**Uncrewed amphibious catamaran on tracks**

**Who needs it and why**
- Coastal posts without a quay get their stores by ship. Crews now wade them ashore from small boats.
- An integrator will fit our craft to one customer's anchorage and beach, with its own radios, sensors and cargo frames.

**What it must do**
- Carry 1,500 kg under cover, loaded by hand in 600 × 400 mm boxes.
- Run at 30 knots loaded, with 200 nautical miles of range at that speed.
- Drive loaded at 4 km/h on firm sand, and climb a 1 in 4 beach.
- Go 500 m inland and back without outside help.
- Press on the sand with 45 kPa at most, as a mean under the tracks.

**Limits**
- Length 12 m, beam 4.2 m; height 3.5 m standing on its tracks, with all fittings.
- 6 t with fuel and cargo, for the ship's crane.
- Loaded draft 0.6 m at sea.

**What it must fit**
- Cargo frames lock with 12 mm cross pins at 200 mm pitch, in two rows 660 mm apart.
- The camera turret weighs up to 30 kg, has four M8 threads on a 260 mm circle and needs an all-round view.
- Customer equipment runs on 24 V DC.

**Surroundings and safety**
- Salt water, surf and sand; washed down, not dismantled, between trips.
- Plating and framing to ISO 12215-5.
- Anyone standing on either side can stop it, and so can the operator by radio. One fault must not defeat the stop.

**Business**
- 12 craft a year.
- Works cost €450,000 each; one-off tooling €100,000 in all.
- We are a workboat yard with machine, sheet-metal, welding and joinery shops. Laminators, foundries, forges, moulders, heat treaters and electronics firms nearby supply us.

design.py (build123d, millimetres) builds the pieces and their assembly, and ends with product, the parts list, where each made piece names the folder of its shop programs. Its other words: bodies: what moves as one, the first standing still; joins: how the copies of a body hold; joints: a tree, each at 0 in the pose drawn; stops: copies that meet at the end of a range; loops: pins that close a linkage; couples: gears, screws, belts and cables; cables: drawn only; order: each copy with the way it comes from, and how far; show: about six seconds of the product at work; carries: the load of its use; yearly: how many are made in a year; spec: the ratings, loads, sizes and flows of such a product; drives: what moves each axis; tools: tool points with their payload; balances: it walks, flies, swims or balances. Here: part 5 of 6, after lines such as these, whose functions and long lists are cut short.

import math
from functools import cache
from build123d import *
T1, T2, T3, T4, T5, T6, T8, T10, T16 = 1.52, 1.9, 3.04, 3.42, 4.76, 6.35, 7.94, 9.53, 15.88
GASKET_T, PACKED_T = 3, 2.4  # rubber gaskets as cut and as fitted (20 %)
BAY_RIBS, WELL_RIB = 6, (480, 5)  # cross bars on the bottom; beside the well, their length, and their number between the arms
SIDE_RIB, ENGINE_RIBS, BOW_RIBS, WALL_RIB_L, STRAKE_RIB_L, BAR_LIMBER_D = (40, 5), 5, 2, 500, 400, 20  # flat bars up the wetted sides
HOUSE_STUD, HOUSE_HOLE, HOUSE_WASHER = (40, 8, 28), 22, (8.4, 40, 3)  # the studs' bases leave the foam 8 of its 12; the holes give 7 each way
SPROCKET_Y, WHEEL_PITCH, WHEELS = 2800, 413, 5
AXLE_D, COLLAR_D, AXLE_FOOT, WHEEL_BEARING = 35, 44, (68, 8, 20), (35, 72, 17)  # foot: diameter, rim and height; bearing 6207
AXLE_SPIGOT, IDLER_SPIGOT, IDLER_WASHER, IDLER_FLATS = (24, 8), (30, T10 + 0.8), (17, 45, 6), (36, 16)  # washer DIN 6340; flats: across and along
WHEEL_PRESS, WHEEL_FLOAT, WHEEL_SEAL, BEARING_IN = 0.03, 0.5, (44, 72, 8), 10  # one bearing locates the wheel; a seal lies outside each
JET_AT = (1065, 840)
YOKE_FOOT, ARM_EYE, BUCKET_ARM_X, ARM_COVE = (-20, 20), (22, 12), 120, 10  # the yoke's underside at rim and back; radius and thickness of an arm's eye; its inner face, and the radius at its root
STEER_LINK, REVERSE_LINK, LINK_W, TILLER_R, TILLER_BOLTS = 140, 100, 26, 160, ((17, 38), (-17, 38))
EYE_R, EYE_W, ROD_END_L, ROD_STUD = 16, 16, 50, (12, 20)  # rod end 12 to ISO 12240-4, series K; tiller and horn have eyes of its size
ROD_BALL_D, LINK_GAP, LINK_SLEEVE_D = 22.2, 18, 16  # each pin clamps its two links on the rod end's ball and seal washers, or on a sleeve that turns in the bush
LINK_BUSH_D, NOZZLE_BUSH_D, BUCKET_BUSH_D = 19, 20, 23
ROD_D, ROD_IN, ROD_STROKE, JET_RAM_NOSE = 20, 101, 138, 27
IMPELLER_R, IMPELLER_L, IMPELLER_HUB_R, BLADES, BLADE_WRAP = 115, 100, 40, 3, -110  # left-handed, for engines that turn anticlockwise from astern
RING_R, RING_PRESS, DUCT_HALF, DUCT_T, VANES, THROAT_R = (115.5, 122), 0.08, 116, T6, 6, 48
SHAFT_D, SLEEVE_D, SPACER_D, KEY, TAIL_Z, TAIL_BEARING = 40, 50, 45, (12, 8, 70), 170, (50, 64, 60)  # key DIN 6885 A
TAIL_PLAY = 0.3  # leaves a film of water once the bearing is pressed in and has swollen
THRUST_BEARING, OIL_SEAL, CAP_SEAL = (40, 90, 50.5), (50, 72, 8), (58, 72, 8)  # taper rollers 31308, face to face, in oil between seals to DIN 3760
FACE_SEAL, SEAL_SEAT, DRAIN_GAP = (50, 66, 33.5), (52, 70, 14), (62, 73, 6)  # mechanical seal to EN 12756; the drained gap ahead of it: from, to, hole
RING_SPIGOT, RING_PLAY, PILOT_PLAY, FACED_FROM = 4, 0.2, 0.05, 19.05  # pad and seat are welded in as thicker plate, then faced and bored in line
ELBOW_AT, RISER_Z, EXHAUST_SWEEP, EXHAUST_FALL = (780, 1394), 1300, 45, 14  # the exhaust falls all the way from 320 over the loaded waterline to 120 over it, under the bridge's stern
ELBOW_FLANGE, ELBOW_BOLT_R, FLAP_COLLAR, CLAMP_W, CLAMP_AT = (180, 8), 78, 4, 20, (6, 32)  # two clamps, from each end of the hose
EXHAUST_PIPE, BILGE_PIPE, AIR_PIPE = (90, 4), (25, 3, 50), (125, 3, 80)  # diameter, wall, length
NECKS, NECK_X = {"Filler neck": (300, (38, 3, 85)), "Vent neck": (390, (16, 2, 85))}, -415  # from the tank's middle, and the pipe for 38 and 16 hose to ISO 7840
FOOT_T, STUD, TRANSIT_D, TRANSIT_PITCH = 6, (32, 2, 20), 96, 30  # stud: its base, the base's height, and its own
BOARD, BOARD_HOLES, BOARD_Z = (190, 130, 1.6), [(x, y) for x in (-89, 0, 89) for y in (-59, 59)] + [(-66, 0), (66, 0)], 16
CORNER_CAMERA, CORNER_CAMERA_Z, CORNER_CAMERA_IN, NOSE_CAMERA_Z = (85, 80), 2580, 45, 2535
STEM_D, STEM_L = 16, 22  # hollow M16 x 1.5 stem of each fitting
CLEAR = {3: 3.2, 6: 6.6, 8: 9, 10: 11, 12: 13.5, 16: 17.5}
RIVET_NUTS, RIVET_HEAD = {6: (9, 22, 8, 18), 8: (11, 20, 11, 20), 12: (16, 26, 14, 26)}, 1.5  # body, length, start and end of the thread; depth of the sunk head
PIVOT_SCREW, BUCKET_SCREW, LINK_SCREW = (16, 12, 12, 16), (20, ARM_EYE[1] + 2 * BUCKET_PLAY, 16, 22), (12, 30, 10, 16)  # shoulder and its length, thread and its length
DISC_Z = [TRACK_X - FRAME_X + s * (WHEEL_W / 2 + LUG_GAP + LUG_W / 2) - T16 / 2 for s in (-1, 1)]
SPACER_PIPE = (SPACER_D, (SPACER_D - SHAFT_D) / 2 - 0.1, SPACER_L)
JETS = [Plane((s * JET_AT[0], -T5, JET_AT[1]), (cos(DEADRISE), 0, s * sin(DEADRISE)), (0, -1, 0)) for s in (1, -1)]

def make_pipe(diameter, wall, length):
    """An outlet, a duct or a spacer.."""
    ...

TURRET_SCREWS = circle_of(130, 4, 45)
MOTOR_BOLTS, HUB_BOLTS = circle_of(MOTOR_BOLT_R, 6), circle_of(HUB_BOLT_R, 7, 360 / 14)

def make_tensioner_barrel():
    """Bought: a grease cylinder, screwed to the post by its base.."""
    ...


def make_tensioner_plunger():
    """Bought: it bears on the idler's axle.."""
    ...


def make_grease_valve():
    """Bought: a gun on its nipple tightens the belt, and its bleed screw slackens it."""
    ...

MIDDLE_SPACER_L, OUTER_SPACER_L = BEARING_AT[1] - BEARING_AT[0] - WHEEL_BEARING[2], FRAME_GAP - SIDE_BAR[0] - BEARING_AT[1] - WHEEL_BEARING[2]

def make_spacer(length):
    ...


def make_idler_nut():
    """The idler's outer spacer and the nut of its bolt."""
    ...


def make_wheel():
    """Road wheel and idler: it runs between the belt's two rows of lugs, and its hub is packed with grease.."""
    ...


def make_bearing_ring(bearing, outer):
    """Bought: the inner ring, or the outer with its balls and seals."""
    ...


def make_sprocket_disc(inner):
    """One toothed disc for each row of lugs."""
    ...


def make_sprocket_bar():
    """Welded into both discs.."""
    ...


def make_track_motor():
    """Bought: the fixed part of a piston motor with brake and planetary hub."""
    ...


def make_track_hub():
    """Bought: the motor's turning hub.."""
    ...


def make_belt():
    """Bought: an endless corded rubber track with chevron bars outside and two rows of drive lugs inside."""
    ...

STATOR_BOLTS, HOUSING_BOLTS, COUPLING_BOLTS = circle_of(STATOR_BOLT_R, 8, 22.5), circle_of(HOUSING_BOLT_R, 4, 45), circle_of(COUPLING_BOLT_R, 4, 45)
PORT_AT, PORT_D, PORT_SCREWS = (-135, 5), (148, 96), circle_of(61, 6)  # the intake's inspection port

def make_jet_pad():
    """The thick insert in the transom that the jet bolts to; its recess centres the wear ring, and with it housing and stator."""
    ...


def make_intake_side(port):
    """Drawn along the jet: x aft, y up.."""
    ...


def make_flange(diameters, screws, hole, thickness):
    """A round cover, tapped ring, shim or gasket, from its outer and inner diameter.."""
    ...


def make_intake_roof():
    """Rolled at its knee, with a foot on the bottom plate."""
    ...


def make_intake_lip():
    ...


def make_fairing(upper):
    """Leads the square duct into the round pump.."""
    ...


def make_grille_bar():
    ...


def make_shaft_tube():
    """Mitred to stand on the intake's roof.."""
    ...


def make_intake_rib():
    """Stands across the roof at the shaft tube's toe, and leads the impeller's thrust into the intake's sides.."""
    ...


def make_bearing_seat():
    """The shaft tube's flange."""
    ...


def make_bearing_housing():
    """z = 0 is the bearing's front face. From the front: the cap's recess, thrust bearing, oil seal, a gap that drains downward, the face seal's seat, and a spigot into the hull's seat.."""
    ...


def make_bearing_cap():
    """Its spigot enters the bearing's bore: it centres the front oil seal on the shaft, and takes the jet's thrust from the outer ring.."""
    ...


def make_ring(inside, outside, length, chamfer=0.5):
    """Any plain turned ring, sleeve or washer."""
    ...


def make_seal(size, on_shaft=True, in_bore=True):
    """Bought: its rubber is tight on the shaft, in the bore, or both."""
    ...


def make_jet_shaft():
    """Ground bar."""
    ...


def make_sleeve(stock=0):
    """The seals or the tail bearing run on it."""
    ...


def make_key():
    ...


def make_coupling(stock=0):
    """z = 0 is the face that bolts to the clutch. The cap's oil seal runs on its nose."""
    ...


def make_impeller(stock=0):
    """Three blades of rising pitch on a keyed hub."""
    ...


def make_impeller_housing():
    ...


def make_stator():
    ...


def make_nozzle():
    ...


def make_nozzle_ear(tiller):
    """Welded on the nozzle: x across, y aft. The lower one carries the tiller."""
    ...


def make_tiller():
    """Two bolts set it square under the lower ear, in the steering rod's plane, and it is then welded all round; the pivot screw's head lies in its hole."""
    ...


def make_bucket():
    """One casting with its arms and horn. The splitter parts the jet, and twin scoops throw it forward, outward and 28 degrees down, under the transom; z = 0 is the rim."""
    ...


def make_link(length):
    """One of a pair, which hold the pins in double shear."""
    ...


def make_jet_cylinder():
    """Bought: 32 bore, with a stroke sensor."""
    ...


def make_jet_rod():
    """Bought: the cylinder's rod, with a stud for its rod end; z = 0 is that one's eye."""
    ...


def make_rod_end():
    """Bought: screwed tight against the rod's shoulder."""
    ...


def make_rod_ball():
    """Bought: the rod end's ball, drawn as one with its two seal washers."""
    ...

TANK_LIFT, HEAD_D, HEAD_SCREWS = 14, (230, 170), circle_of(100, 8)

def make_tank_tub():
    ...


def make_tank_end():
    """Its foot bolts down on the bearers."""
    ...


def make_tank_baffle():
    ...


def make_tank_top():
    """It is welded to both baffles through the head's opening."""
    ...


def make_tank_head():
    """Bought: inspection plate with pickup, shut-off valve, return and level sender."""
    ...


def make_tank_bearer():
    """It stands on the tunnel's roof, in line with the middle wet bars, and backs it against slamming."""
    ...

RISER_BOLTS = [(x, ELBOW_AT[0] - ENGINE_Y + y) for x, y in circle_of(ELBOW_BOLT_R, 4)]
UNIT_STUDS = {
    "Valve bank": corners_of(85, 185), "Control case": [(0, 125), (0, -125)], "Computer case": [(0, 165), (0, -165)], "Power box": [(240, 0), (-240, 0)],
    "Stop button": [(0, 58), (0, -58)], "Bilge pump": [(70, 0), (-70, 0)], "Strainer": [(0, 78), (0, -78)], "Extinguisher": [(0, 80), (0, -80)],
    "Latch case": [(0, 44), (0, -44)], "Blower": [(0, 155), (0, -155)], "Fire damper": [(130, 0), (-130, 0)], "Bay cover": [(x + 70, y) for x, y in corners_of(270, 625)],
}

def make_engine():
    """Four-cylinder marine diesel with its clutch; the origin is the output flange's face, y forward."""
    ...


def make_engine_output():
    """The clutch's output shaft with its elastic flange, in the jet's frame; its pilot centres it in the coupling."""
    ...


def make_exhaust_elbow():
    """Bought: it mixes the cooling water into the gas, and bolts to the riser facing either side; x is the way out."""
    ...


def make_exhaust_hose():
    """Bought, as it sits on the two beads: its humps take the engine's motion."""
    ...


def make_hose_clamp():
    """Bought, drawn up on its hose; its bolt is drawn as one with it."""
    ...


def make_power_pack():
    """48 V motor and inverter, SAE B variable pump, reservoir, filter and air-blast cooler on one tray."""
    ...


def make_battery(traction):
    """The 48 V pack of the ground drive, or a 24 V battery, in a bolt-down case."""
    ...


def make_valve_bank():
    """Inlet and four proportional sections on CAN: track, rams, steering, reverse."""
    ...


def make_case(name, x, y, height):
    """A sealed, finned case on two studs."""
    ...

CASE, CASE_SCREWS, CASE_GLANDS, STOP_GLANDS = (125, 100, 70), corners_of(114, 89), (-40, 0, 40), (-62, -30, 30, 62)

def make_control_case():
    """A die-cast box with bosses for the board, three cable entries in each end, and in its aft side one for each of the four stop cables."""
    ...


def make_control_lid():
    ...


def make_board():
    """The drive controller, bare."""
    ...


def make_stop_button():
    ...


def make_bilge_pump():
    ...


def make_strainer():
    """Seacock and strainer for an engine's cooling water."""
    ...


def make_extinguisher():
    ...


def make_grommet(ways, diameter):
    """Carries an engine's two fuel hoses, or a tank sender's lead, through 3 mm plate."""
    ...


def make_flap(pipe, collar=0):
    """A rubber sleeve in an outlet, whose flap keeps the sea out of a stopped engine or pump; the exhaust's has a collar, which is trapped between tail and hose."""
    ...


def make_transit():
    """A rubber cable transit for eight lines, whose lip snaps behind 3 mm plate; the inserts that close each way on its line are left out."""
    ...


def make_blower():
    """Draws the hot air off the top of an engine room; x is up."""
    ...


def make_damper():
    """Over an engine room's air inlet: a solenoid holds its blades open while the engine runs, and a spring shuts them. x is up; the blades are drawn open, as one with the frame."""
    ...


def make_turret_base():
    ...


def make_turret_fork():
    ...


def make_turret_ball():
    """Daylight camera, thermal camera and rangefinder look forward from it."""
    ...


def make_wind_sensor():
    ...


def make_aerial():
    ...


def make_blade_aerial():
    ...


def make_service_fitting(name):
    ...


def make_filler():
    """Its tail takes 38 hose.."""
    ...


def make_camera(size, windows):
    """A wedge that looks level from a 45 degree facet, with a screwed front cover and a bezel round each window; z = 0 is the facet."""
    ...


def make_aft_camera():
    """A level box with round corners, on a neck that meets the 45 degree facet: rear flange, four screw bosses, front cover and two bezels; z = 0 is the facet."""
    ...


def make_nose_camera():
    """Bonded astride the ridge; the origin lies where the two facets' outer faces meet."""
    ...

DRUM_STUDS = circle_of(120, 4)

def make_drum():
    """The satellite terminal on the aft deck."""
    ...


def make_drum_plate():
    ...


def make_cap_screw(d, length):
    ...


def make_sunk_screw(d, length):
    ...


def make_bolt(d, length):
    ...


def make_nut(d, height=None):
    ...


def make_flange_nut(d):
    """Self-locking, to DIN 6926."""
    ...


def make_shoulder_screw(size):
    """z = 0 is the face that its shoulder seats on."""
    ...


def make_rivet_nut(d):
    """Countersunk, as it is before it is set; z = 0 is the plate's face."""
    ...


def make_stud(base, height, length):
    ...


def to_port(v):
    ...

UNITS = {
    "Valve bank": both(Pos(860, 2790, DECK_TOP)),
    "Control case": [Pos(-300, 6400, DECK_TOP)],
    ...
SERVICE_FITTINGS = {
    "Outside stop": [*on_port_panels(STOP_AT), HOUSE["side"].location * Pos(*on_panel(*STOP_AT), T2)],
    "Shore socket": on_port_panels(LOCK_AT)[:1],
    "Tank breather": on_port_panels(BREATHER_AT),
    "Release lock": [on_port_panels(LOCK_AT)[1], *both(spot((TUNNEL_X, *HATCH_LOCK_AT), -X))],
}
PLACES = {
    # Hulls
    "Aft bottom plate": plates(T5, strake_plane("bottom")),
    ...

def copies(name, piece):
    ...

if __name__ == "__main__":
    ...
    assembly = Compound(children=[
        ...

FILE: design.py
        *copies("Idler washer", make_ring(*IDLER_WASHER)),  # Idler washer
        *copies("Wheel", make_wheel()),  # Wheel
        *copies("Wheel bearing inner", make_bearing_ring(WHEEL_BEARING, outer=False)),  # Wheel bearing inner

        *copies("Wheel bearing outer", make_bearing_ring(WHEEL_BEARING, outer=True)),  # Wheel bearing outer
        *copies("Wheel seal", make_seal(WHEEL_SEAL)),  # Wheel seal
        *copies("Middle spacer", make_spacer(MIDDLE_SPACER_L)),  # Middle spacer
        *copies("Outer spacer", make_spacer(OUTER_SPACER_L)),  # Outer spacer
        *copies("Idler nut", make_idler_nut()),  # Idler nut
        *copies("Tensioner barrel", make_tensioner_barrel()),  # Tensioner barrel
        *copies("Tensioner plunger", make_tensioner_plunger()),  # Tensioner plunger
        *copies("Tensioner screw", make_cap_screw(12, 70)),  # Tensioner screw
        *copies("Grease valve", make_grease_valve()),  # Grease valve
        *copies("Track motor", make_track_motor()),  # Track motor
        *copies("Track hub", make_track_hub()),  # Track hub
        *copies("Motor screw", make_cap_screw(12, 40)),  # Motor screw
        *copies("Sprocket inner disc", make_sprocket_disc(inner=True)),  # Sprocket inner disc
        *copies("Sprocket outer disc", make_sprocket_disc(inner=False)),  # Sprocket outer disc
        *copies("Sprocket bar", make_sprocket_bar()),  # Sprocket bar
        *copies("Sprocket screw", make_cap_screw(12, 30)),  # Sprocket screw
        *copies("Belt", make_belt()),  # Belt
        *copies("Jet pad", make_jet_pad()),  # Jet pad
        *copies("Intake side", make_intake_side(port=False)),  # Intake side
        *copies("Intake port side", make_intake_side(port=True)),  # Intake port side
        *copies("Intake roof", make_intake_roof()),  # Intake roof
        *copies("Intake lip", make_intake_lip()),  # Intake lip
        *copies("Upper fairing", make_fairing(upper=True)),  # Upper fairing
        *copies("Lower fairing", make_fairing(upper=False)),  # Lower fairing
        *copies("Grille bar", make_grille_bar()),  # Grille bar
        *copies("Shaft tube", make_shaft_tube()),  # Shaft tube
        *copies("Intake rib", make_intake_rib()),  # Intake rib
        *copies("Bearing seat", make_bearing_seat()),  # Bearing seat
        *copies("Port ring", make_flange(PORT_D, PORT_SCREWS, 6, T10)),  # Port ring
        *copies("Port gasket", make_flange(PORT_D, PORT_SCREWS, CLEAR[6], GASKET_T)),  # Port gasket
        *copies("Port cover", make_flange(PORT_D[:1], PORT_SCREWS, CLEAR[6], T5)),  # Port cover
        *copies("Cover screw", make_cap_screw(6, 16)),  # Cover screw
        *copies("Bearing housing", make_bearing_housing()),  # Bearing housing
        *copies("Bearing cap", make_bearing_cap()),  # Bearing cap
        *copies("Housing screw", make_cap_screw(10, 110)),  # Housing screw
        *copies("Thrust bearing inner", make_bearing_ring(THRUST_BEARING, outer=False)),  # Thrust bearing inner
        *copies("Thrust bearing outer", make_bearing_ring(THRUST_BEARING, outer=True)),  # Thrust bearing outer
        *copies("Oil seal", make_seal(OIL_SEAL)),  # Oil seal
        *copies("Cap seal", make_seal(CAP_SEAL)),  # Cap seal
        *copies("Oil plug", make_bolt(10, 12)),  # Oil plug
        *copies("Seal seat", make_seal(SEAL_SEAT, on_shaft=False)),  # Seal seat
        *copies("Water seal", make_seal(FACE_SEAL, in_bore=False)),  # Water seal
        *copies("Jet shaft", make_jet_shaft()),  # Jet shaft
        *copies("Shaft sleeve", make_sleeve()),  # Shaft sleeve
        *copies("Shaft spacer", make_pipe(*SPACER_PIPE)),  # Shaft spacer
        *copies("Shaft key", make_key()),  # Shaft key
        *copies("Shaft washer", make_ring(CLEAR[12], 48, 8)),  # Shaft washer
        *copies("Shaft screw", make_cap_screw(12, 30)),  # Shaft screw
        *copies("Coupling", make_coupling()),  # Coupling
        *copies("Coupling bolt", make_bolt(12, 30)),  # Coupling bolt
        *copies("Impeller", make_impeller()),  # Impeller
        *copies("Impeller housing", make_impeller_housing()),  # Impeller housing
        *copies("Wear ring", make_ring(2 * RING_R[0], 2 * RING_R[1], IMPELLER_L + RING_SPIGOT)),  # Wear ring
        *copies("Jet bolt", make_bolt(12, 30)),  # Jet bolt
        *copies("Stator", make_stator()),  # Stator
        *copies("Tail bearing", make_ring(TAIL_BEARING[0] + TAIL_PLAY, *TAIL_BEARING[1:])),  # Tail bearing
        *copies("Stator screw", make_cap_screw(8, 30)),  # Stator screw
        *copies("Nozzle", make_nozzle()),  # Nozzle
        *copies("Nozzle ear", make_nozzle_ear(tiller=False)),  # Nozzle ear
        *copies("Tiller ear", make_nozzle_ear(tiller=True)),  # Tiller ear
        *copies("Tiller", make_tiller()),  # Tiller
        *copies("Tiller bolt", make_bolt(10, 25)),  # Tiller bolt
        *copies("Bucket", make_bucket()),  # Bucket
        *copies("Bucket bush", make_ring(BUCKET_SCREW[0], BUCKET_BUSH_D, ARM_EYE[1], 0.3)),  # Bucket bush
        *copies("Bucket screw", make_shoulder_screw(BUCKET_SCREW)),  # Bucket screw
        *copies("Jet bush", make_ring(PIVOT_SCREW[0], NOZZLE_BUSH_D, T10, 0.3)),  # Jet bush
        *copies("Pivot screw", make_shoulder_screw(PIVOT_SCREW)),  # Pivot screw
        *copies("Steering link", make_link(STEER_LINK)),  # Steering link
        *copies("Reverse link", make_link(REVERSE_LINK)),  # Reverse link
        *copies("Link bush", make_ring(LINK_SLEEVE_D + 0.1, LINK_BUSH_D, EYE_W, 0.3)),  # Link bush
        *copies("Link sleeve", make_ring(LINK_SCREW[0], LINK_SLEEVE_D, LINK_GAP, 0.3)),  # Link sleeve
        *copies("Link screw", make_shoulder_screw(LINK_SCREW)),  # Link screw
        *copies("Link nut", make_flange_nut(LINK_SCREW[2])),  # Link nut
        *copies("Jet cylinder", make_jet_cylinder()),  # Jet cylinder
        *copies("Jet rod", make_jet_rod()),  # Jet rod
        *copies("Rod end", make_rod_end()),  # Rod end
        *copies("Rod end ball", make_rod_ball()),  # Rod end ball
        *copies("Anode", make_ring(CLEAR[8], 44, 20, 3)),  # Anode
        *copies("Anode screw", make_cap_screw(8, 35)),  # Anode screw
        *copies("Engine", make_engine()),  # Engine
        *copies("Engine output", make_engine_output()),  # Engine output
        *copies("Engine nut", make_rivet_nut(12)),  # Engine nut
        *copies("Engine bolt", make_bolt(12, 35)),  # Engine bolt
        *copies("Tank bearer", make_tank_bearer()),  # Tank bearer
        *copies("Tank tub", make_tank_tub()),  # Tank tub
        *copies("Tank end", make_tank_end()),  # Tank end
        *copies("Tank baffle", make_tank_baffle()),  # Tank baffle
        *copies("Tank top", make_tank_top()),  # Tank top
        *copies("Tank ring", make_flange(HEAD_D, HEAD_SCREWS, 6, T10)),  # Tank ring
        *copies("Filler neck", make_pipe(*NECKS["Filler neck"][1])),  # Filler neck
        *copies("Vent neck", make_pipe(*NECKS["Vent neck"][1])),  # Vent neck
        *copies("Tank head", make_tank_head()),  # Tank head
        *copies("Head gasket", make_flange(HEAD_D, HEAD_SCREWS, CLEAR[6], GASKET_T)),  # Head gasket
        *copies("Head screw", make_cap_screw(6, 16)),  # Head screw
        *copies("Tank nut", make_rivet_nut(8)),  # Tank nut
        *copies("Tank screw", make_cap_screw(8, 25)),  # Tank screw
        *copies("Power pack", make_power_pack()),  # Power pack
        *copies("Traction battery", make_battery(traction=True)),  # Traction battery
        *copies("Service battery", make_battery(traction=False)),  # Service battery
        *copies("Bay nut", make_rivet_nut(8)),  # Bay nut
        *copies("Bay screw", make_cap_screw(8, 25)),  # Bay screw
        *copies("Valve bank", make_valve_bank()),  # Valve bank
        *copies("Bilge pump", make_bilge_pump()),  # Bilge pump
        *copies("Strainer", make_strainer()),  # Strainer
        *copies("Extinguisher", make_extinguisher()),  # Extinguisher
        *copies("Blower", make_blower()),  # Blower
        *copies("Fire damper", make_damper()),  # Fire damper
        *copies("Fuel grommet", make_grommet([7, -7], 12.5)),  # Fuel grommet
        *copies("Exhaust flap", make_flap(EXHAUST_PIPE, FLAP_COLLAR)),  # Exhaust flap
        *copies("Exhaust elbow", make_exhaust_elbow()),  # Exhaust elbow
        *copies("Elbow screw", make_cap_screw(8, 20)),  # Elbow screw
        *copies("Exhaust hose", make_exhaust_hose()),  # Exhaust hose
        *copies("Hose clamp", make_hose_clamp()),  # Hose clamp
        *copies("Bilge valve", make_flap(BILGE_PIPE)),  # Bilge valve
        *copies("Cable transit", make_transit()),  # Cable transit
        *copies("Computer case", make_case("Computer case", 170, 140, 130)),  # Computer case
        *copies("Power box", make_case("Power box", 215, 160, 190)),  # Power box
        *copies("Stop button", make_stop_button()),  # Stop button
        *copies("Control case", make_control_case()),  # Control case
        *copies("Control lid", make_control_lid()),  # Control lid
        *copies("Lid screw", make_cap_screw(6, 16)),  # Lid screw
        *copies("Drive controller", make_board()),  # Drive controller
        *copies("Board screw", make_cap_screw(3, 8)),  # Board screw
        *copies("Unit stud", make_stud(*STUD)),  # Unit stud
        *copies("Unit nut", make_nut(8)),  # Unit nut
        *copies("Turret base", make_turret_base()),  # Turret base
        *copies("Turret fork", make_turret_fork()),  # Turret fork
        *copies("Turret ball", make_turret_ball()),  # Turret ball
        *copies("Turret screw", make_cap_screw(8, 20)),  # Turret screw
        *copies("Wind sensor", make_wind_sensor()),  # Wind sensor
        *copies("Rod aerial", make_aerial()),  # Rod aerial
        *copies("Blade aerial", make_blade_aerial()),  # Blade aerial
        *copies("Aft camera", make_aft_camera()),  # Aft camera
        *copies("Corner camera", make_camera(CORNER_CAMERA, ((0, 40),))),  # Corner camera
        *copies("Outside stop", make_service_fitting("Outside stop")),  # Outside stop
        *copies("Shore socket", make_service_fitting("Shore socket")),  # Shore socket
        *copies("Tank breather", make_service_fitting("Tank breather")),  # Tank breather
        *copies("Release lock", make_service_fitting("Release lock")),  # Release lock
        *copies("Fuel filler", make_filler()),  # Fuel filler
        *copies("Stem nut", make_nut(16, 8)),  # Stem nut
        *copies("Nose camera", make_nose_camera()),  # Nose camera
        *copies("Drum plate", make_drum_plate()),  # Drum plate
        *copies("Drum", make_drum()),  # Drum
        *copies("Drum screw", make_sunk_screw(8, 20)),  # Drum screw
        *copies("Plate nut", make_rivet_nut(6)),  # Plate nut
        *copies("Plate screw", make_sunk_screw(6, 25)),  # Plate screw
    ])


# ---------------------------------------------------------------- The product

PLATE, WETTED, EXTRUDED, CAST, STAINLESS = "aluminium 5052-H32", "aluminium 5083-H111", "aluminium 6061-T6", "aluminium A356", "stainless steel 316"
GREY, PALE, BLACK, BRIGHT = "#55575a paint", "#6e706e paint", "#18191b paint", "stainless steel"
# Shut, a hatch weighs 56 N m on its two hinges and the door 24; the springs run down to nothing at full opening
HINGE, DOOR_HINGE = (f"concealed torque hinge, weld-on fork and screw-on neck, counterbalance spring {spring} N m, friction {friction} N m" for spring, friction in ((36, 6), (16, 3)))
LATCH = "linear actuator with bevelled slam bolt and cable release, 30 stroke, 24 V 12 W"
RAM = "marine hydraulic cylinder 70/36 x 231, 210 bar, with bushed cross tubes, load-holding valves and stroke sensor"
JET_RAM = "marine hydraulic cylinder 32/20 x 138, 160 bar, with stroke sensor"
THRUST_PAIR = "matched pair of tapered roller bearings 31308/DF, 40 x 90 x 50.5"
TRACK_DRIVE = "hydraulic track drive: 18 cm3 piston motor, 30:1 planetary gearbox, spring brake, face seal and speed pickup"
GREASE_RAM = "grease track tensioner 32 x 60 stroke, stainless"
DIESEL = "inboard motor: marine diesel 184 kW at 3800 rpm with clutch and 24 V 110 A alternator"
GIMBAL = "stabilised camera turret 330 mm with pan and tilt motors, encoders and slip ring, 24 V 120 W"


def made(name, material, finish):
    return {name: {"folder": name.lower().replace(" ", "_"), "material": material, "finish": finish}}


def bought(what, grams, finish=BLACK, **more):
    return {"bought": what, "grams": grams, "finish": finish, **more}


def standard(what, finish=BRIGHT):
    return {"bought": what, "material": STAINLESS, "finish": finish}


def thread(male, d, pitch, start, end):
    return {"male": male, "d": d, "pitch": pitch, "from": list(start), "to": list(end)}


def tapped(pattern, d, pitch, z0, z1):
    return [thread(False, d, pitch, (x, y, z0), (x, y, z1)) for x, y in pattern]


def shoulder(size, pitch, grams):
    return bought("shoulder screw {} x {}, M{} x {}".format(*size), grams, "blackened steel", material=STAINLESS, threads=[thread(True, size[2], pitch, (0, 0, 0), (0, 0, -size[3]))])


def rivet_nut(d, pitch, grams, kind):
    return bought(f"countersunk blind rivet nut M{d}, {kind}, A4", grams, BRIGHT, material=STAINLESS, threads=tapped([(0, 0)], d, pitch, -RIVET_NUTS[d][2], -RIVET_NUTS[d][3]))


def weld_stud(size, grams):
    base, height, length = size
    return bought(f"aluminium weld stud M8 x {length} on a {base} x {height} base", grams, "aluminium", material=PLATE, threads=[thread(True, 8, 1.25, (0, 0, height), (0, 0, length))])


STEM = [thread(True, STEM_D, 1.5, (0, 0, 0), (0, 0, -STEM_L))]
ROD_END = "stainless rod end 12, M12 female, PTFE lined, with seal washers, ISO 12240-4 K"
RIVET_NUT_M8 = rivet_nut(8, 1.25, 7, "sheet 3 to 5.5")
PIECES = {
    # Hulls
    **made("Aft bottom plate", WETTED, GREY),
    **made("Middle bottom plate", WETTED, GREY),
    **made("Keel strip", WETTED, GREY),
    **made("Fore bottom plate", WETTED, GREY),
    **made("Side plate", WETTED, GREY),
    **made("Shoulder bottom starboard", WETTED, GREY),
    **made("Shoulder bottom port", WETTED, GREY),
    **made("Bow bottom starboard", WETTED, GREY),
    **made("Bow bottom port", WETTED, GREY),
    **made("Shoulder lower starboard", WETTED, GREY),
    **made("Shoulder lower port", WETTED, GREY),
    **made("Bow lower starboard", WETTED, GREY),
    **made("Bow lower port", WETTED, GREY),
    **made("Shoulder upper starboard", WETTED, GREY),
    **made("Shoulder upper port", WETTED, GREY),
    **made("Bow upper starboard", WETTED, GREY),
    **made("Bow upper port", WETTED, GREY),
    **made("Engine room wall", WETTED, GREY),
    **made("Inner wall", WETTED, GREY),
    **made("Fore wall", WETTED, GREY),
    **made("Stem wall", WETTED, GREY),
    **made("Aft deck", PLATE, GREY),
    **made("Aft well deck", PLATE, GREY),
    **made("Fore well deck", PLATE, GREY),
    **made("Bay deck", PLATE, GREY),
    **made("Bow deck", PLATE, GREY),
    **made("Bay cover", PLATE, GREY),
    **made("Tread plate", PLATE, GREY),
    **made("Transom", WETTED, GREY),
    **made("Engine bulkhead", PLATE, GREY),
    **made("Bulkhead", WETTED, GREY),
    **made("Bay bulkhead", WETTED, GREY),
    **made("Bow bulkhead", PLATE, GREY),
    **made("Trunk wall", WETTED, GREY),
    **made("Ring frame", PLATE, GREY),
    **made("Collision bulkhead", PLATE, GREY),
    **made("Bow frame", PLATE, GREY),
    **made("Short well wall", WETTED, GREY),
    **made("Long well wall", WETTED, GREY),
    **made("Exit ramp", WETTED, GREY),
    **made("Exit cheek", WETTED, GREY),
    **made("Exit stringer", EXTRUDED, GREY),
    **made("Keel bar", EXTRUDED, GREY),
    **made("Stringer", EXTRUDED, GREY),
    **made("Engine stringer", EXTRUDED, GREY),
    **made("Engine rib", EXTRUDED, GREY),
    **made("Well rib", EXTRUDED, GREY),
    **made("Bay rib", EXTRUDED, GREY),
    **made("Chine rib", EXTRUDED, GREY),
    **made("Wall rib", EXTRUDED, GREY),
    **made("Strake rib", EXTRUDED, GREY),
    **made("Well bar", EXTRUDED, GREY),
    **made("End bar", EXTRUDED, GREY),
    **made("First bow floor", PLATE, GREY),
    **made("Second bow floor", PLATE, GREY),
    **made("Third bow floor", PLATE, GREY),
    **made("Fourth bow floor", PLATE, GREY),
    **made("Fifth bow floor", PLATE, GREY),
    **made("Sixth bow floor", PLATE, GREY),
    **made("Inner engine bed", PLATE, GREY),
    **made("Outer engine bed", PLATE, GREY),
    **made("Inner bay bed", PLATE, GREY),
    **made("Outer bay bed", PLATE, GREY),
    **made("Exhaust outlet", EXTRUDED, GREY),
    **made("Exhaust tail", EXTRUDED, GREY),
    **made("Bilge outlet", EXTRUDED, GREY),
    **made("Air duct", EXTRUDED, GREY),
    "Manhole": bought("weld-in watertight aluminium manhole 400 with cover", 2000, GREY, material=PLATE),
    "Trunk hatch": bought("walk-on inspection hatch 260 x 500, watertight", 1100, "#2b2b2b plastic", material="ASA"),
    "Pocket hatch": bought("walk-on inspection hatch 220 x 220, watertight", 450, "#2b2b2b plastic", material="ASA"),
    "Drain plug": bought("weld-in aluminium drain socket 30 with screw plug", 35, GREY, material=PLATE),
    "Hull anode": bought("weld-on aluminium-indium anode 200 x 60 x 30", 950, "aluminium", material=PLATE),
    **made("Pin boss", EXTRUDED, GREY),
    # Bridge
    **made("Crossbeam", PLATE, GREY),
    **made("Light beam", PLATE, GREY),
    **made("Stern beam", PLATE, GREY),
    **made("Wet deck", WETTED, GREY),
    **made("Fore wet deck", WETTED, GREY),
    **made("Bridge ramp", WETTED, GREY),
    **made("Aft wet bar", EXTRUDED, GREY),
    **made("Middle wet bar", EXTRUDED, GREY),
    **made("Short wet bar", EXTRUDED, GREY),
    **made("Tank wet bar", EXTRUDED, GREY),
    **made("Fore wet bar", EXTRUDED, GREY),
    **made("Ramp bar", EXTRUDED, GREY),
    **made("Bridge stern", WETTED, GREY),
    **made("Aft bridge deck", PLATE, GREY),
    **made("Middle bridge deck", PLATE, GREY),
    **made("Fore bridge deck", PLATE, GREY),
    **made("Cargo floor", PLATE, GREY),
    **made("Cargo rail", EXTRUDED, GREY),
    "Floor nut": RIVET_NUT_M8,
    "Floor screw": standard("ISO4762 M8x25"),
    "Sender grommet": bought("grommet 40 for a 6 mm cable", 20, "black rubber", material="rubber NBR"),
    # Deckhouse
    **made("House stern", PLATE, GREY),
    **made("House stern wing", PLATE, GREY),
    **made("House aft side", PLATE, GREY),
    **made("House door side", PLATE, GREY),
    **made("House side", PLATE, GREY),
    **made("House vent side", PLATE, GREY),
    **made("House fore side", PLATE, GREY),
    **made("House cheek", PLATE, GREY),
    **made("House nose", PLATE, GREY),
    **made("Aft roof", PLATE, GREY),
    **made("Fore roof", PLATE, GREY),
    **made("House frame", PLATE, GREY),
    **made("Inlet box", PLATE, GREY),
    **made("Outlet box", PLATE, GREY),
    **made("Box end", PLATE, GREY),
    **made("Stern flange", PLATE, GREY),
    **made("Stern gasket", "foam", "black rubber"),
    **made("Aft side flange", PLATE, GREY),
    **made("Aft side gasket", "foam", "black rubber"),
    **made("Fore side flange", PLATE, GREY),
    **made("Fore side gasket", "foam", "black rubber"),
    **made("Nose flange", PLATE, GREY),
    **made("Nose gasket", "foam", "black rubber"),
    "House stud": weld_stud(HOUSE_STUD, 30),
    "House washer": bought("wide washer 8.4 x 40 x 3, A4", 28, BRIGHT, material=STAINLESS),
    "House nut": standard("ISO4032 M8"),
    # Hatches and door
    **made("Hatch", PLATE, GREY),
    **made("Hatch rim", PLATE, GREY),
    **made("Hatch ledge", PLATE, GREY),
    "Hatch gasket": bought("endless EPDM sponge bulb seal 18 x 13, 4.6 m", 230, "black rubber", material="foam"),
    **made("Hatch stiffener", EXTRUDED, GREY),
    **made("Door", PLATE, GREY),
    **made("Door rim", PLATE, GREY),
    **made("Door ledge", PLATE, GREY),
    "Door gasket": bought("endless EPDM sponge bulb seal 18 x 13, 3.8 m", 190, "black rubber", material="foam"),
    **made("Door stiffener", EXTRUDED, GREY),
    **made("Lid rail", EXTRUDED, GREY),
    "Hinge fork": bought(HINGE, 250, GREY, material=EXTRUDED),
    "Hinge neck": bought(HINGE, 300, GREY, material=EXTRUDED),
    "Door hinge fork": bought(DOOR_HINGE, 250, GREY, material=EXTRUDED),
    "Door hinge neck": bought(DOOR_HINGE, 300, GREY, material=EXTRUDED),
    **made("Hinge pad", PLATE, GREY),
    "Hinge washer": standard("ISO7089 M6"),
    "Hinge screw": standard("ISO4762 M6x16"),
    "Latch case": bought(LATCH, 600),
    "Latch bolt": bought(LATCH, 150, BRIGHT),
    # Legs
    **made("Arm cheek", PLATE, BLACK),
    **made("Arm back", PLATE, BLACK),
    **made("Arm front", PLATE, BLACK),
    **made("Pivot tube", EXTRUDED, BLACK),
    "Pivot bush": bought("flanged marine composite bush 40 x 48 x 40", 45, "brown plastic", material="phenolic laminate"),
    **made("Thrust shim", STAINLESS, BRIGHT),
    **made("Hull pin", STAINLESS, BRIGHT),
    "Pin seal": {"bought": "ORING 40x3", "material": "rubber NBR"},
    **made("Lug pin", STAINLESS, BRIGHT),
    **made("Keeper", STAINLESS, BRIGHT),
    "Keeper bolt": standard("ISO4017 M8x16"),
    "Ram barrel": bought(RAM, 11300, material=STAINLESS),
    "Ram rod": bought(RAM, 5600, "chrome", material=STAINLESS),
    # Track units
    **made("Track beam", EXTRUDED, BLACK),
    **made("Inner plate", PLATE, BLACK),
    **made("Motor pad", PLATE, BLACK),
    **made("Gusset", PLATE, BLACK),
    **made("Jack post", EXTRUDED, BLACK),
    "Post dowel": standard("ISO2338 16x40"),
    **made("Track side plate", PLATE, PALE),
    **made("Side bar", EXTRUDED, PALE),
    **made("Idler guide", PLATE, PALE),
    **made("Axle", STAINLESS, BRIGHT),
    **made("Idler axle", STAINLESS, BRIGHT),
    "Axle bolt": standard("ISO4762 M16x300"),
    "Idler washer": bought("heavy washer DIN 6340, 17 x 45 x 6, A4", 64, BRIGHT, material=STAINLESS),
    **made("Wheel", CAST, BLACK),
    "Wheel bearing inner": bought("stainless ball bearing 6207-2RS, 35 x 72 x 17", 80, BRIGHT, material="stainless steel 420"),
    "Wheel bearing outer": bought("stainless ball bearing 6207-2RS, 35 x 72 x 17", 210, BRIGHT, material="stainless steel 420"),
    "Wheel seal": bought("cassette radial shaft seal against mud and sea water 44 x 72 x 8", 40, "black rubber", material="rubber NBR"),
    **made("Middle spacer", STAINLESS, BRIGHT),
    **made("Outer spacer", STAINLESS, BRIGHT),
    **made("Idler nut", STAINLESS, BRIGHT),
    "Tensioner barrel": bought(GREASE_RAM, 900, BRIGHT, material=STAINLESS, threads=tapped([(0, 0)], 12, 1.75, 0, 24)),
    "Tensioner plunger": bought(GREASE_RAM, 750, BRIGHT, material=STAINLESS),
    "Tensioner screw": standard("ISO4762 M12x70"),
    "Grease valve": bought("track adjuster valve M10 with grease nipple, bleed screw and 250 bar relief", 60, BRIGHT, material=STAINLESS, threads=[thread(True, 10, 1.5, (0, 0, 0), (0, 0, -16))]),
    "Track motor": bought(TRACK_DRIVE, 14000, threads=tapped(MOTOR_BOLTS, 12, 1.75, 0, 24)),
    "Track hub": bought(TRACK_DRIVE, 14000, threads=tapped(HUB_BOLTS, 12, 1.75, DISC_Z[0], 26)),
    "Motor screw": standard("ISO4762 M12x40"),
    **made("Sprocket inner disc", STAINLESS, BRIGHT),
    **made("Sprocket outer disc", STAINLESS, BRIGHT),
    **made("Sprocket bar", STAINLESS, BRIGHT),
    "Sprocket screw": standard("ISO4762 M12x30"),
    "Belt": bought("endless toothed belt: corded rubber track 360 wide, 74 lugs at 68.8", 66000, "black rubber", material="rubber NR"),  # moulded to order by a maker of tracks
    # Waterjets
    **made("Jet pad", WETTED, GREY),
    **made("Intake side", WETTED, GREY),
    **made("Intake port side", WETTED, GREY),
    **made("Intake roof", WETTED, GREY),
    **made("Intake lip", WETTED, GREY),
    **made("Upper fairing", WETTED, GREY),
    **made("Lower fairing", WETTED, GREY),
    **made("Grille bar", WETTED, GREY),
    **made("Shaft tube", EXTRUDED, GREY),
    **made("Intake rib", PLATE, GREY),
    **made("Bearing seat", PLATE, GREY),
    **made("Port ring", PLATE, GREY),
    **made("Port gasket", "rubber NBR", "black rubber"),
    **made("Port cover", PLATE, GREY),
    "Cover screw": standard("ISO4762 M6x16"),
    **made("Bearing housing", EXTRUDED, "aluminium"),
    **made("Bearing cap", EXTRUDED, "aluminium"),
    "Housing screw": standard("ISO4762 M10x110"),
    "Thrust bearing inner": bought(THRUST_PAIR, 470, BRIGHT, material="bearing steel 100Cr6"),
    "Thrust bearing outer": bought(THRUST_PAIR, 1030, BRIGHT, material="bearing steel 100Cr6"),
    "Oil seal": bought("radial shaft seal 50 x 72 x 8", 35, "black rubber", material="rubber FKM"),
    "Cap seal": bought("radial shaft seal 58 x 72 x 8", 25, "black rubber", material="rubber FKM"),
    "Oil plug": bought("oil filler plug M10 with breather and sealing ring", 20, BRIGHT, material=STAINLESS, threads=[thread(True, 10, 1.5, (0, 0, 0), (0, 0, -12))]),
    "Seal seat": bought("silicon carbide seat with O-ring for a 50 mechanical seal, 52 x 70 x 14", 80),
    "Water seal": bought("mechanical face seal, spring-loaded bellows head with silicon carbide ring, 50 x 66 x 33.5 as fitted", 220, BRIGHT, material=STAINLESS),
    **made("Jet shaft", STAINLESS, BRIGHT),
    **made("Shaft sleeve", STAINLESS, BRIGHT),
    **made("Shaft spacer", STAINLESS, BRIGHT),
    "Shaft key": bought("parallel key DIN 6885 A 12 x 8 x 70", 51, BRIGHT, material=STAINLESS),
    **made("Shaft washer", STAINLESS, BRIGHT),
    "Shaft screw": standard("ISO4762 M12x30"),
    **made("Coupling", STAINLESS, BRIGHT),
    "Coupling bolt": standard("ISO4017 M12x30"),
    **made("Impeller", STAINLESS, BRIGHT),
    **made("Impeller housing", EXTRUDED, BLACK),
    **made("Wear ring", STAINLESS, BRIGHT),
    "Jet bolt": standard("ISO4017 M12x30", BLACK),
    **made("Stator", CAST, BLACK),
    "Tail bearing": bought("water-lubricated rubber bearing 50 x 64 x 60", 120, "black rubber", material="phenolic laminate"),
    "Stator screw": standard("ISO4762 M8x30", BLACK),
    **made("Nozzle", EXTRUDED, BLACK),
    **made("Nozzle ear", PLATE, BLACK),
    **made("Tiller ear", PLATE, BLACK),
    **made("Tiller", PLATE, BLACK),
    "Tiller bolt": standard("ISO4017 M10x25", GREY),
    **made("Bucket", CAST, GREY),
    "Bucket bush": bought("marine composite bush 20 x 23 x 12", 2, "brown plastic", material="phenolic laminate"),
    "Bucket screw": shoulder(BUCKET_SCREW, 2, 150),
    "Jet bush": bought("marine composite bush 16 x 20 x 9.5", 3, "brown plastic", material="phenolic laminate"),
    "Pivot screw": shoulder(PIVOT_SCREW, 1.75, 68),
    **made("Steering link", STAINLESS, BRIGHT),
    **made("Reverse link", STAINLESS, BRIGHT),
    "Link bush": bought("marine composite bush 16 x 19 x 16", 2, "brown plastic", material="phenolic laminate"),
    **made("Link sleeve", STAINLESS, BRIGHT),
    "Link screw": shoulder(LINK_SCREW, 1.5, 55),
    "Link nut": bought("self-locking flange nut DIN 6926 M10, A4", 13, "blackened steel", material=STAINLESS, threads=tapped([(0, 0)], 10, 1.5, 0, 11.4)),
    "Jet cylinder": bought(JET_RAM, 1400, material=STAINLESS, threads=[thread(True, JET_RAM_NOSE, 1.5, (0, 0, T16), (0, 0, 31))]),
    "Jet rod": bought(JET_RAM, 760, "blackened steel", material=STAINLESS, threads=[thread(True, ROD_STUD[0], 1.75, (0, 0, -ROD_END_L), (0, 0, ROD_STUD[1] - ROD_END_L))]),
    "Rod end": bought(ROD_END, 90, "blackened steel", material=STAINLESS, threads=tapped([(0, 0)], ROD_STUD[0], 1.75, -ROD_END_L, ROD_STUD[1] + 2 - ROD_END_L)),
    "Rod end ball": bought(ROD_END, 25, BRIGHT, material=STAINLESS),
    "Anode": bought("zinc disc anode 44 x 20", 200, "dark grey paint", material="zinc"),
    "Anode screw": standard("ISO4762 M8x35", BLACK),
    # Engines, tanks and hydraulics
    "Engine": bought(DIESEL, 320000, "#c9ccd0 paint", threads=tapped(RISER_BOLTS, 8, 1.25, RISER_Z - JET_AT[1], RISER_Z - JET_AT[1] - 14)),
    "Engine output": bought(DIESEL, 5000, BRIGHT, threads=tapped(COUPLING_BOLTS, 12, 1.75, 0, -22)),
    "Engine nut": rivet_nut(12, 1.75, 20, "sheet 4.5 to 7.5"),
    "Engine bolt": standard("ISO4017 M12x35"),
    **made("Tank bearer", PLATE, GREY),
    **made("Tank tub", PLATE, "aluminium"),
    **made("Tank end", PLATE, "aluminium"),
    **made("Tank baffle", PLATE, "aluminium"),
    **made("Tank top", PLATE, "aluminium"),
    **made("Tank ring", PLATE, "aluminium"),
    **made("Filler neck", EXTRUDED, "aluminium"),
    **made("Vent neck", EXTRUDED, "aluminium"),
    "Tank head": bought("fuel tank inspection plate with pickup, 24 V shut-off valve with hand lever, return and level sender", 1100, BRIGHT),
    **made("Head gasket", "rubber NBR", "black rubber"),
    "Head screw": standard("ISO4762 M6x16"),
    "Tank nut": RIVET_NUT_M8,
    "Tank screw": standard("ISO4762 M8x25"),
    "Power pack": bought("hydraulic power pack 48 V 14 kW, variable pump 100 l/min, 250 bar, with relief valve, inverter, 60 l reservoir, filter and air cooler", 115000, "#2d4f7c paint"),
    "Traction battery": bought("LiFePO4 battery 48 V 200 Ah 350 A with BMS, thermistors, 400 A fuse and contactor", 82000, "#2b2b2b plastic"),
    "Service battery": bought("LiFePO4 battery 24 V 100 Ah with BMS, thermistor and 300 A fuse", 22000, "#2b2b2b plastic"),
    "Bay nut": RIVET_NUT_M8,
    "Bay screw": standard("ISO4762 M8x25"),
    "Valve bank": bought("proportional valve bank, four sections, 24 V CAN, 250 bar, with port reliefs and brake release", 14000, "#2d4f7c paint"),
    "Bilge pump": bought("automatic bilge pump 24 V 60 W", 1100, "#b02a20 plastic"),
    "Strainer": bought("seacock with raw water strainer DN32", 1800, "#2b2b2b plastic"),
    "Extinguisher": bought("automatic engine room extinguisher 2 kg with discharge pressure switch, NC", 3600, "#b02a20 paint"),
    "Blower": bought("engine room blower 24 V 250 W, 12 m3/min, with back-draught flap", 2600, "#2b2b2b plastic"),
    "Fire damper": bought("engine room fire damper 320 x 200, held open by 24 V 10 W, shut by spring", 2000, "aluminium"),
    "Fuel grommet": bought("two-way grommet 40 for 12 mm fuel hose", 20, "black rubber", material="rubber NBR"),
    "Exhaust flap": bought("exhaust non-return flap valve with collar, for 82 bore", 90, "black rubber", material="rubber EPDM"),
    "Exhaust elbow": bought("water-injected exhaust elbow 90, stainless", 1900, BRIGHT),
    "Elbow screw": standard("ISO4762 M8x20"),
    "Exhaust hose": bought("wet exhaust hose with two humps, 90 x 495, ISO 13363", 1250, "black rubber", material="rubber EPDM"),
    "Hose clamp": bought("T-bolt hose clip 97 to 104 x 20, A4", 90, BRIGHT, material=STAINLESS),
    "Bilge valve": bought("non-return valve for 19 bore", 6, "black rubber", material="rubber NBR"),
    "Cable transit": bought("multi-cable transit 96, eight ways", 150, "black rubber", material="rubber EPDM"),
    # Controls
    "Computer case": bought("navigation computer 24 V 90 W with inertial unit, GNSS receiver, radios, remote stop receiver with its own two safety contacts, and Ethernet switch, IP67", 7000),
    "Power box": bought("24 V distribution box with isolators, fuses, CAN hub, engine run and blower relays, two force-guided 40 A DC stop contactors with mirror contacts, and 24 to 48 V 2 kW charger, IP67", 14000),
    "Stop button": bought("emergency stop station, 2 NC, 24 V", 300, "#d8b01c plastic"),
    "Control case": bought("die-cast enclosure 250 x 200 x 70 with glands, IP67", 1400, "#9a9da1 paint", threads=tapped(CASE_SCREWS, 6, 1, CASE[2], CASE[2] - 16) + tapped(BOARD_HOLES, 3, 0.5, BOARD_Z, 6)),
    "Control lid": bought("enclosure lid 250 x 200 with seal", 520, "#9a9da1 paint"),
    "Lid screw": standard("ISO4762 M6x16"),
    **made("Drive controller", "FR4", "green plastic"),
    "Board screw": standard("ISO4762 M3x8"),
    "Unit stud": weld_stud(STUD, 6),
    "Unit nut": standard("ISO4032 M8"),
    # Fittings
    "Turret base": bought(GIMBAL, 6000, threads=tapped(TURRET_SCREWS, 8, 1.25, 0, 22)),
    "Turret fork": bought(GIMBAL, 9000),
    "Turret ball": bought(GIMBAL, 11000),
    "Turret screw": standard("ISO4762 M8x20"),

    "Wind sensor": bought("ultrasonic weather station 24 V 2 W", 500, threads=STEM),
    "Rod aerial": bought("rod aerial 295 for the command radio", 220, threads=STEM),
    "Blade aerial": bought("blade aerial: active GNSS antenna, and UHF for the remote stop receiver", 90, threads=STEM),
    "Aft camera": bought("day and thermal camera, Ethernet, 24 V 8 W", 1400, threads=STEM),
    "Corner camera": bought("wide-angle camera, Ethernet, 24 V 4 W", 450, threads=STEM),
    "Outside stop": bought("emergency stop button, 2 NC, 24 V, IP69K", 120, "#b02a20 plastic", threads=STEM),
    "Shore socket": bought("charging socket 24 V 30 A with cap, IP68", 90, threads=STEM),
    "Tank breather": bought("fuel tank breather with flame screen and water trap", 80, threads=STEM),
    "Release lock": bought("flush sealed key lock that pulls a latch release cable", 45, GREY, threads=STEM),
    "Fuel filler": bought("weld-in aluminium fuel filler 38 with sealed cap", 200, GREY, material=EXTRUDED),
    "Stem nut": standard("ISO4035 M16x1.5"),
    "Nose camera": bought("forward camera, Ethernet, 24 V 4 W", 450, material="PC"),
    **made("Drum plate", PLATE, GREY),
    "Drum": bought("satellite terminal 400 x 200, 24 V 60 W", 7500, GREY, threads=tapped(DRUM_STUDS, 8, 1.25, 0, 20)),
    "Drum screw": standard("ISO10642 M8x20"),
    "Plate nut": rivet_nut(6, 1, 6, "closed end, sheet 1.5 to 4.5"),
    "Plate screw": standard("ISO10642 M6x25", GREY),
}

SIDES = ("starboard", "port")
CENTRAL = ("Crossbeam", "Light beam", "Ramp bar")
TO_PORT = {"House side": "House vent side-1", "House door side": "House vent side-2"}


def share(k, parts, *names):
    """The copies of the k-th side, lid or tank. A name with numbers, as "Keeper-5-6", picks among them; a single copy serves both sides."""
    found = []
    for name in names:
        name, *numbers = name.replace(SIDES[0], SIDES[k % 2]).split("-")
        if k == 1 and name in TO_PORT:
            found.append(TO_PORT[name])
            continue
        count = len(PLACES[name])
        each, first = (count, 0) if count == 1 or name in CENTRAL else (count // parts, k * (count // parts))
        found += [f"{name}-{first + int(n)}" for n in numbers or range(1, each + 1)]
    return found


def side(s, *names):
    return share(s, 2, *names)


def every(*names):
    return [f"{name}-{k + 1}" for name in names for k in range(len(PLACES[name]))]


def place_of(copy):
    name, number = copy.rsplit("-", 1)
    return Plane(PLACES[name][int(number) - 1])


def xyz(v, s=0):
    """A point or a way as a list, mirrored for the port side."""
    return [round(c, 4) for c in (to_port(Vector(v)) if s else Vector(v))]


def in_jet(s, point):
    return xyz(JETS[s].from_local_coords(point))


def lid_name(k):
    return ("Hatch", "Hatch", "Door")[k]


def of_lid(k, *suffixes):
    """The copies of a hatch or the door, of its ledge, gasket or stiffeners."""
    return share(k % 2, 2 - k // 2, *((lid_name(k) + suffix) for suffix in suffixes))


def hinges_of(k, part):
    return every(f"Door hinge {part}") if k == 2 else side(k, f"Hinge {part}")


def studs_of(unit, k):
    """The numbers of the studs and nuts that hold the k-th copy of a unit."""
    before = list(UNITS)[:list(UNITS).index(unit)]
    first = sum(len(UNITS[name]) * len(UNIT_STUDS[name]) for name in before) + k * len(UNIT_STUDS[unit])
    return range(first + 1, first + len(UNIT_STUDS[unit]) + 1)


def pairs(table):
    return [(a, b) for s in (0, 1) for first, others in table.items() for a in side(s, first) for b in side(s, *others.split(", "))]


def nearest(copy, *hosts):
    """The bed, bearer or beam that a rivet nut is set in."""
    return min(every(*hosts), key=lambda host: (place_of(host).origin - place_of(copy).origin).length)


# ---------------------------------------------------------------- Joins

# MIG seams in aluminium, TIG on the stainless sprockets and the jets: each piece on the left is welded to those on the right, on both sides.
# Seams in the skin are watertight, and run on without a break where the butts of walls and decks are staggered
SEAMS = {
    "Aft bottom plate": "Middle bottom plate, Side plate-1, Engine room wall, Inner wall-1, Transom, Engine bulkhead, Stringer-1, Inner engine bed, Outer engine bed, "
                        "Keel strip, Exit ramp, Exit cheek, Engine stringer, Engine rib, Drain plug-1, Intake side, Intake port side, Intake roof, Intake lip, Grille bar",
    "Middle bottom plate": "Fore bottom plate, Side plate-2, Bulkhead, Trunk wall, Short well wall, Long well wall, Well rib, Stringer-1, Drain plug-2-3-4",
    "Keel strip": "Fore bottom plate, Bulkhead, Inner wall",
    "Exit ramp": "Exit cheek, Exit stringer, Bulkhead",
    "Engine rib": "Engine stringer, Inner engine bed, Outer engine bed",
    "Inner bay bed": "Bay rib",
    "Outer bay bed": "Bay rib, Chine rib",
    "Ring frame": "Stringer-2-3-4-5",
    **{f"Chine rib-{k + 1}": f"Strake rib-{ENGINE_RIBS + k + 1}" for k in range(BAY_RIBS)},
    "Fore bottom plate": "Side plate-3, Shoulder bottom starboard, Inner wall-2, Fore wall, Bay bulkhead, Bow bulkhead, Ring frame, Short well wall-2, Stringer-2-3-4-5, Inner bay bed, Outer bay bed, "
                         "Bay rib, Chine rib, Drain plug-5",
    "Side plate-1": "Side plate-2, Aft deck, Aft well deck, Transom, Engine bulkhead, Strake rib-1-2-3-4-5",
    "Side plate-2": "Side plate-3, Aft well deck, Fore well deck, Bulkhead, Trunk wall, Strake rib-14-15-16-17-18-19-20",
    "Side plate-3": "Shoulder lower starboard, Shoulder upper starboard, Fore well deck, Bay deck, Bay bulkhead, Bow bulkhead, Ring frame, Strake rib-6-7-8-9-10-11-12-13",
    "Shoulder bottom starboard": "Bow bottom starboard, Shoulder lower starboard, Fore wall, Collision bulkhead, First bow floor, Second bow floor, Third bow floor",
    "Shoulder lower starboard": "Bow lower starboard, Shoulder upper starboard, Collision bulkhead, First bow floor, Second bow floor, Third bow floor",
    "Shoulder upper starboard": "Bow upper starboard, Bay deck, Bow deck, Collision bulkhead",
    "Bow bottom starboard": "Bow lower starboard, Stem wall, Bow frame, Fourth bow floor, Fifth bow floor, Sixth bow floor",
    "Bow lower starboard": "Bow upper starboard, Bow frame, Fourth bow floor, Fifth bow floor, Sixth bow floor",
    "Bow upper starboard": "Bow deck, Bow frame",
    "Engine room wall": "Inner wall-1, Aft deck, Transom, Engine bulkhead, Exhaust outlet, Bilge outlet-1, Stern beam, Light beam-1-2, Wet deck-1, Bridge stern, Aft bridge deck, Wall rib-1-2-3-4-5",
    "Inner wall-1": "Inner wall-2, Aft well deck, Fore well deck, Bulkhead, Trunk wall-1-2, Keel bar, Crossbeam-1-2, Wet deck, Middle bridge deck, Hull anode-1, Wall rib-14-15-16-17-18-19",
    "Inner wall-2": "Fore wall, Fore well deck, Bay deck, Bay bulkhead, Trunk wall-3-4, Keel bar, Crossbeam-3-4-5, Wet deck-2, Fore wet deck, Wall rib-6-7-8-9-20-21-22-23",
    "Fore wall": "Stem wall, Bay deck, Bow deck, Wall rib-10-11-12-13, Bow bulkhead, Ring frame, Collision bulkhead, Light beam-3, Fore wet deck, Bridge ramp, Fore bridge deck, "
                 "First bow floor, Second bow floor, Third bow floor",
    "Stem wall": "Bow deck, Bow frame, Fourth bow floor, Fifth bow floor, Sixth bow floor",
    "Aft deck": "Aft well deck, Transom, Engine bulkhead",
    "Aft well deck": "Fore well deck, Bulkhead, Trunk wall-1-2, Short well wall-1, Long well wall",
    "Fore well deck": "Bay deck, Bay bulkhead, Trunk wall-3-4, Short well wall-2, Long well wall",
    "Bay deck": "Bow deck, Bow bulkhead, Ring frame",
    "Bow deck": "Collision bulkhead, Bow frame",
    "Transom": "Inner engine bed, Outer engine bed, Jet pad",
    "Engine bulkhead": "Stringer-1, Engine stringer, Inner engine bed, Outer engine bed, Air duct-1",
    "Bulkhead": "Short well wall-1, Keel bar, Stringer-1, End bar, Exit cheek, Exit stringer",
    "Long well wall": "Well bar",
    **{f"Well rib-{k}": f"Well bar-{k}, Strake rib-{k + 13}" for k in (1, 2, 3, 4, 5)},
    **{f"Well rib-{k}": f"Strake rib-{k + 13}" for k in (6, 7)},
    "Bay bulkhead": "Short well wall-2, Keel bar, Inner bay bed, Outer bay bed, Bilge outlet-2",
    "Bow bulkhead": "Stringer-2-3-4-5, Inner bay bed, Outer bay bed, Manhole-1",
    "Collision bulkhead": "Manhole-2, Drain plug-6",
    "Trunk wall-1": "Short well wall-1, Pin boss-2-4",
    "Trunk wall-2": "Long well wall, Pin boss-1-3",
    "Trunk wall-3": "Long well wall, Pin boss-5-7",
    "Trunk wall-4": "Short well wall-2, Pin boss-6-8",
    "Wet deck-1": "Wet deck-2, Stern beam, Light beam-1-2, Aft wet bar, Middle wet bar",
    "Wet deck-2": "Fore wet deck, Crossbeam-1-2-3-4",
    "Fore wet deck": "Bridge ramp, Crossbeam-5, Light beam-3, Fore wet bar",
    "Aft wet bar-1-2-3": "Stern beam, Light beam-1",
    "Aft wet bar-4-5-6": "Light beam-1-2",
    "Short wet bar-1-2-3": "Wet deck-2, Crossbeam-1-2",
    "Short wet bar-4-5-6": "Wet deck-2, Crossbeam-3-4",
    "Tank wet bar-1-2": "Wet deck-2, Crossbeam-2-3",
    "Tank wet bar-3-4": "Fore wet deck, Crossbeam-4-5",
    "Middle wet bar": "Wet deck-2, Light beam-2, Crossbeam-1",
    "Fore wet bar": "Crossbeam-5, Light beam-3",
    "Ramp bar": "Bridge ramp, Fore wall",
    "Aft bridge deck": "Middle bridge deck, Bridge stern, Stern beam, Light beam-1-2",
    "Middle bridge deck": "Light beam-2, Crossbeam-1-2",
    "Fore bridge deck": "Bridge ramp, Crossbeam-5, Light beam-3",
    "Bridge stern": "Stern beam, Exhaust outlet",
    "Exhaust outlet": "Exhaust tail",
    "Cargo floor": "Cargo rail",
    "House stern": "House stern wing, Aft roof, Stern flange",
    "House stern wing": "House aft side, Stern flange",
    "House aft side": "House door side, House frame-1, Aft side flange",
    "House door side": "House side, Aft roof, House frame-1-2, Aft side flange",
    "House side": "House fore side, Fore roof, House frame-2-3, Fore side flange",
    "House fore side": "House cheek, Fore roof, House frame-3-4, Fore side flange",
    "House cheek": "House nose, Fore roof, Nose flange",
    "Aft roof": "Fore roof, House frame-1-2",
    "Fore roof": "House frame-2-3-4",
    "Aft side flange": "Stern flange, Fore side flange, House frame-1-2",
    "Fore side flange": "Nose flange, House frame-3-4",
    "Nose flange": "House nose",
    "Arm back-1": "Arm cheek-1-2",
    "Arm back-2": "Arm cheek-3-4",
    "Arm front-1": "Arm cheek-1-2",
    "Arm front-2": "Arm cheek-3-4",
    "Arm cheek-1": "Pivot tube-1, Gusset-1-2-5-6, Motor pad",
    "Arm cheek-2": "Pivot tube-1, Gusset-5-6",
    "Arm cheek-3": "Pivot tube-2",
    "Arm cheek-4": "Pivot tube-2, Gusset-3-4",
    "Track beam": "Arm cheek",
    "Inner plate": "Track beam, Arm cheek, Motor pad, Gusset, Jack post",
    "Motor pad": "Gusset-1-2",
    "Track side plate": "Side bar, Idler guide, Hull anode-2",
    "Sprocket inner disc": "Sprocket bar",
    "Sprocket outer disc": "Sprocket bar",
    "Jet pad": "Intake side, Intake port side, Intake roof, Intake lip, Upper fairing",
    "Intake roof": "Intake side, Intake port side, Grille bar, Shaft tube, Bearing seat, Upper fairing",
    "Intake lip": "Intake side, Intake port side, Lower fairing",
    "Intake side": "Upper fairing-1, Lower fairing-1",
    "Intake port side": "Port ring, Upper fairing-2, Lower fairing-2",
    "Shaft tube": "Bearing seat",
    "Intake rib": "Intake roof, Intake side, Intake port side",
    "Nozzle": "Nozzle ear, Tiller ear",
    "Tiller": "Tiller ear",
    "Tank tub": "Tank end, Tank baffle, Tank top",
    "Tank top": "Tank end, Tank ring, Tank baffle, Filler neck, Vent neck",
}
HOUSE_STUD_HOSTS = ["Middle bridge deck", *["Aft well deck"] * 4, "Fore well deck", *["Bay deck"] * 4, "Fore bridge deck"]
LID_HOSTS = ["Aft deck-1", "Aft deck-2", "House door side-1"]
UNIT_HOSTS = {
    "Valve bank": every("Aft well deck"), "Control case": every("Fore bridge deck"), "Computer case": every("Fore bridge deck"), "Power box": every("Fore bridge deck"),
    "Stop button": ["Fore well deck-1"], "Bilge pump": [c for s in (0, 1) for c in side(s, "Aft bottom plate", "Fore bottom plate")] + ["Wet deck-1"],
    "Strainer": every("Aft bottom plate"), "Extinguisher": every("Engine room wall"), "Latch case": [host for host in LID_HOSTS for _ in range(2)],
    "Blower": every("Bulkhead"), "Fire damper": every("Engine bulkhead"), "Bay cover": every("Bay deck"),
}
welds = pairs(SEAMS)
welds += [pair for name in ("Wet deck", "Fore wet deck", "House nose", "Stern flange", "Nose flange", "House frame") for pair in zip(side(0, name), side(1, name))]
welds += zip(every("Exit cheek"), ("Middle bottom plate-1", "Keel strip-1", "Keel strip-2", "Middle bottom plate-2"))
welds += [(bearer, f"Crossbeam-{2 + 2 * k + end}") for k in (0, 1) for bearer in side(k, "Tank bearer") for end in (0, 1)]
welds += [*zip(every("Tank bearer"), ("Wet deck-2", "Wet deck-4", "Fore wet deck-1", "Fore wet deck-2")), ("Bridge stern-1", "Bilge outlet-5")]
welds += [("Tread plate-1", deck) for deck in side(0, "Aft well deck", "Fore well deck")] + [("Outlet box-1", f"Air duct-{n}") for n in (2, 4)]
for k, box in enumerate(every("Inlet box", "Outlet box")):
    welds += [(f"House vent side-{k + 1}", copy) for copy in (box, *side(k, "Box end", "Fuel filler"))] + [(box, end) for end in side(k, "Box end")]
for k, host in enumerate(LID_HOSTS):
    (skin, rim, ledge, *tubes), rails = of_lid(k, "", " rim", " ledge", " stiffener"), share(k, 3, "Lid rail")
    welds += [(host, rim), (rim, ledge), *((skin, tube) for tube in tubes + rails), *((tube, rail) for tube in tubes for rail in rails)]
    welds += [(fork, host) for fork in hinges_of(k, "fork")] + [(pad, tubes[1]) for pad in share(k, 3, "Hinge pad")]
welds += [pair for s in (0, 1) for pair in zip(side(s, "House stud"), side(s, *HOUSE_STUD_HOSTS))]
welds += [(f"Unit stud-{n}", host) for unit, hosts in UNIT_HOSTS.items() for k, host in enumerate(hosts) for n in studs_of(unit, k)]

PRESSED = {
    "Pivot tube-1": "Pivot bush-1-2", "Pivot tube-2": "Pivot bush-3-4", "Impeller housing": "Wear ring", "Stator": "Tail bearing",
    "Bearing housing": "Thrust bearing outer, Oil seal, Seal seat", "Bearing cap": "Cap seal", "Jet shaft": "Thrust bearing inner", "Shaft sleeve-1": "Water seal",
    "Bucket": "Bucket bush, Link bush-2", "Nozzle ear": "Jet bush-1", "Tiller ear": "Jet bush-2", "Tiller": "Link bush-1",
    "Aft well deck": "Cable transit-1", "Fore well deck": "Cable transit-2", "Engine bulkhead": "Cable transit-3-4", "Engine room wall": "Fuel grommet",
    "Jack post": "Post dowel", "Cargo floor": "Sender grommet", "Exhaust tail": "Exhaust flap",
    **{f"Wheel-{k}": f"Wheel bearing outer-{2 * k - 1}-{2 * k}, Wheel seal-{2 * k - 1}-{2 * k}" for k in range(1, WHEELS + 1)},
}
BEDDED = {
    "Jet pad": "Impeller housing", "Bearing housing": "Bearing seat, Bearing cap", "Jet shaft": "Shaft sleeve-1", "Aft bottom plate": "Strainer",
    "Aft well deck": "Trunk hatch-1, Pocket hatch-1", "Fore well deck": "Trunk hatch-2, Pocket hatch-2",
    "Aft bridge deck": "Drum plate", "Fore roof": "Turret base, Wind sensor", "Aft roof": "Rod aerial, Blade aerial", "House stern": "Aft camera", "House cheek": "Corner camera",
    **{f"{strip} flange": f"{strip} gasket" for strip in ("Stern", "Aft side", "Fore side", "Nose")},
}
SERVICE_HOSTS = {**dict.fromkeys(SERVICE_FITTINGS, every("House vent side")), "Outside stop": every("House vent side", "House side"), "Release lock": ["House vent side-2", *every("Engine room wall")]}
RIVETED = {
    "Engine nut": ("Inner engine bed", "Outer engine bed"), "Bay nut": ("Inner bay bed", "Outer bay bed"),
    "Tank nut": ("Tank bearer",), "Floor nut": ("Crossbeam",), "Plate nut": ("Aft bridge deck",),
}
# Every screw is set with thread locker, and with jointing paste where stainless steel meets aluminium; the wear rings have retaining compound too
JOINS = [[a, b, how] for how, found in (("weld", welds), ("press", [*pairs(PRESSED), *zip(every("Bilge outlet"), every("Bilge valve"))]), ("glue", pairs(BEDDED))) for a, b in dict.fromkeys(found)]
JOINS += [[a, b, "clamp"] for a, b in pairs({"Exhaust hose": "Exhaust tail, Exhaust elbow, Hose clamp"})]
JOINS += [[nut, nearest(nut, *hosts), "crimp"] for name, hosts in RIVETED.items() for nut in every(name)]
JOINS += [[*of_lid(k, " gasket", " ledge"), "glue"] for k in range(3)] + [["Nose camera-1", plate, "glue"] for plate in every("House nose")]
JOINS += [[copy, host, "glue"] for name, hosts in SERVICE_HOSTS.items() for copy, host in zip(every(name), hosts)]

# ---------------------------------------------------------------- Axes

BODIES, JOINTS, LOOPS, COUPLES, STOPS, DRIVES = {"hull": []}, [], [], [], [], []


def axis(name, kind, on, members, at, way, travel=None, **more):
    """A body and the joint that carries it, under one name."""
    BODIES[name] = members
    JOINTS.append({"name": name, "type": kind, "on": on, "moves": name, "at": xyz(at), "axis": xyz(way), **({"range": [round(v, 2) for v in travel]} if travel else {}), **more})


def drive(joint, by, rated, peak, speed, **more):
    DRIVES.append({"joint": joint, "by": by, "rated": rated, "peak": peak, "speed": speed, **more})
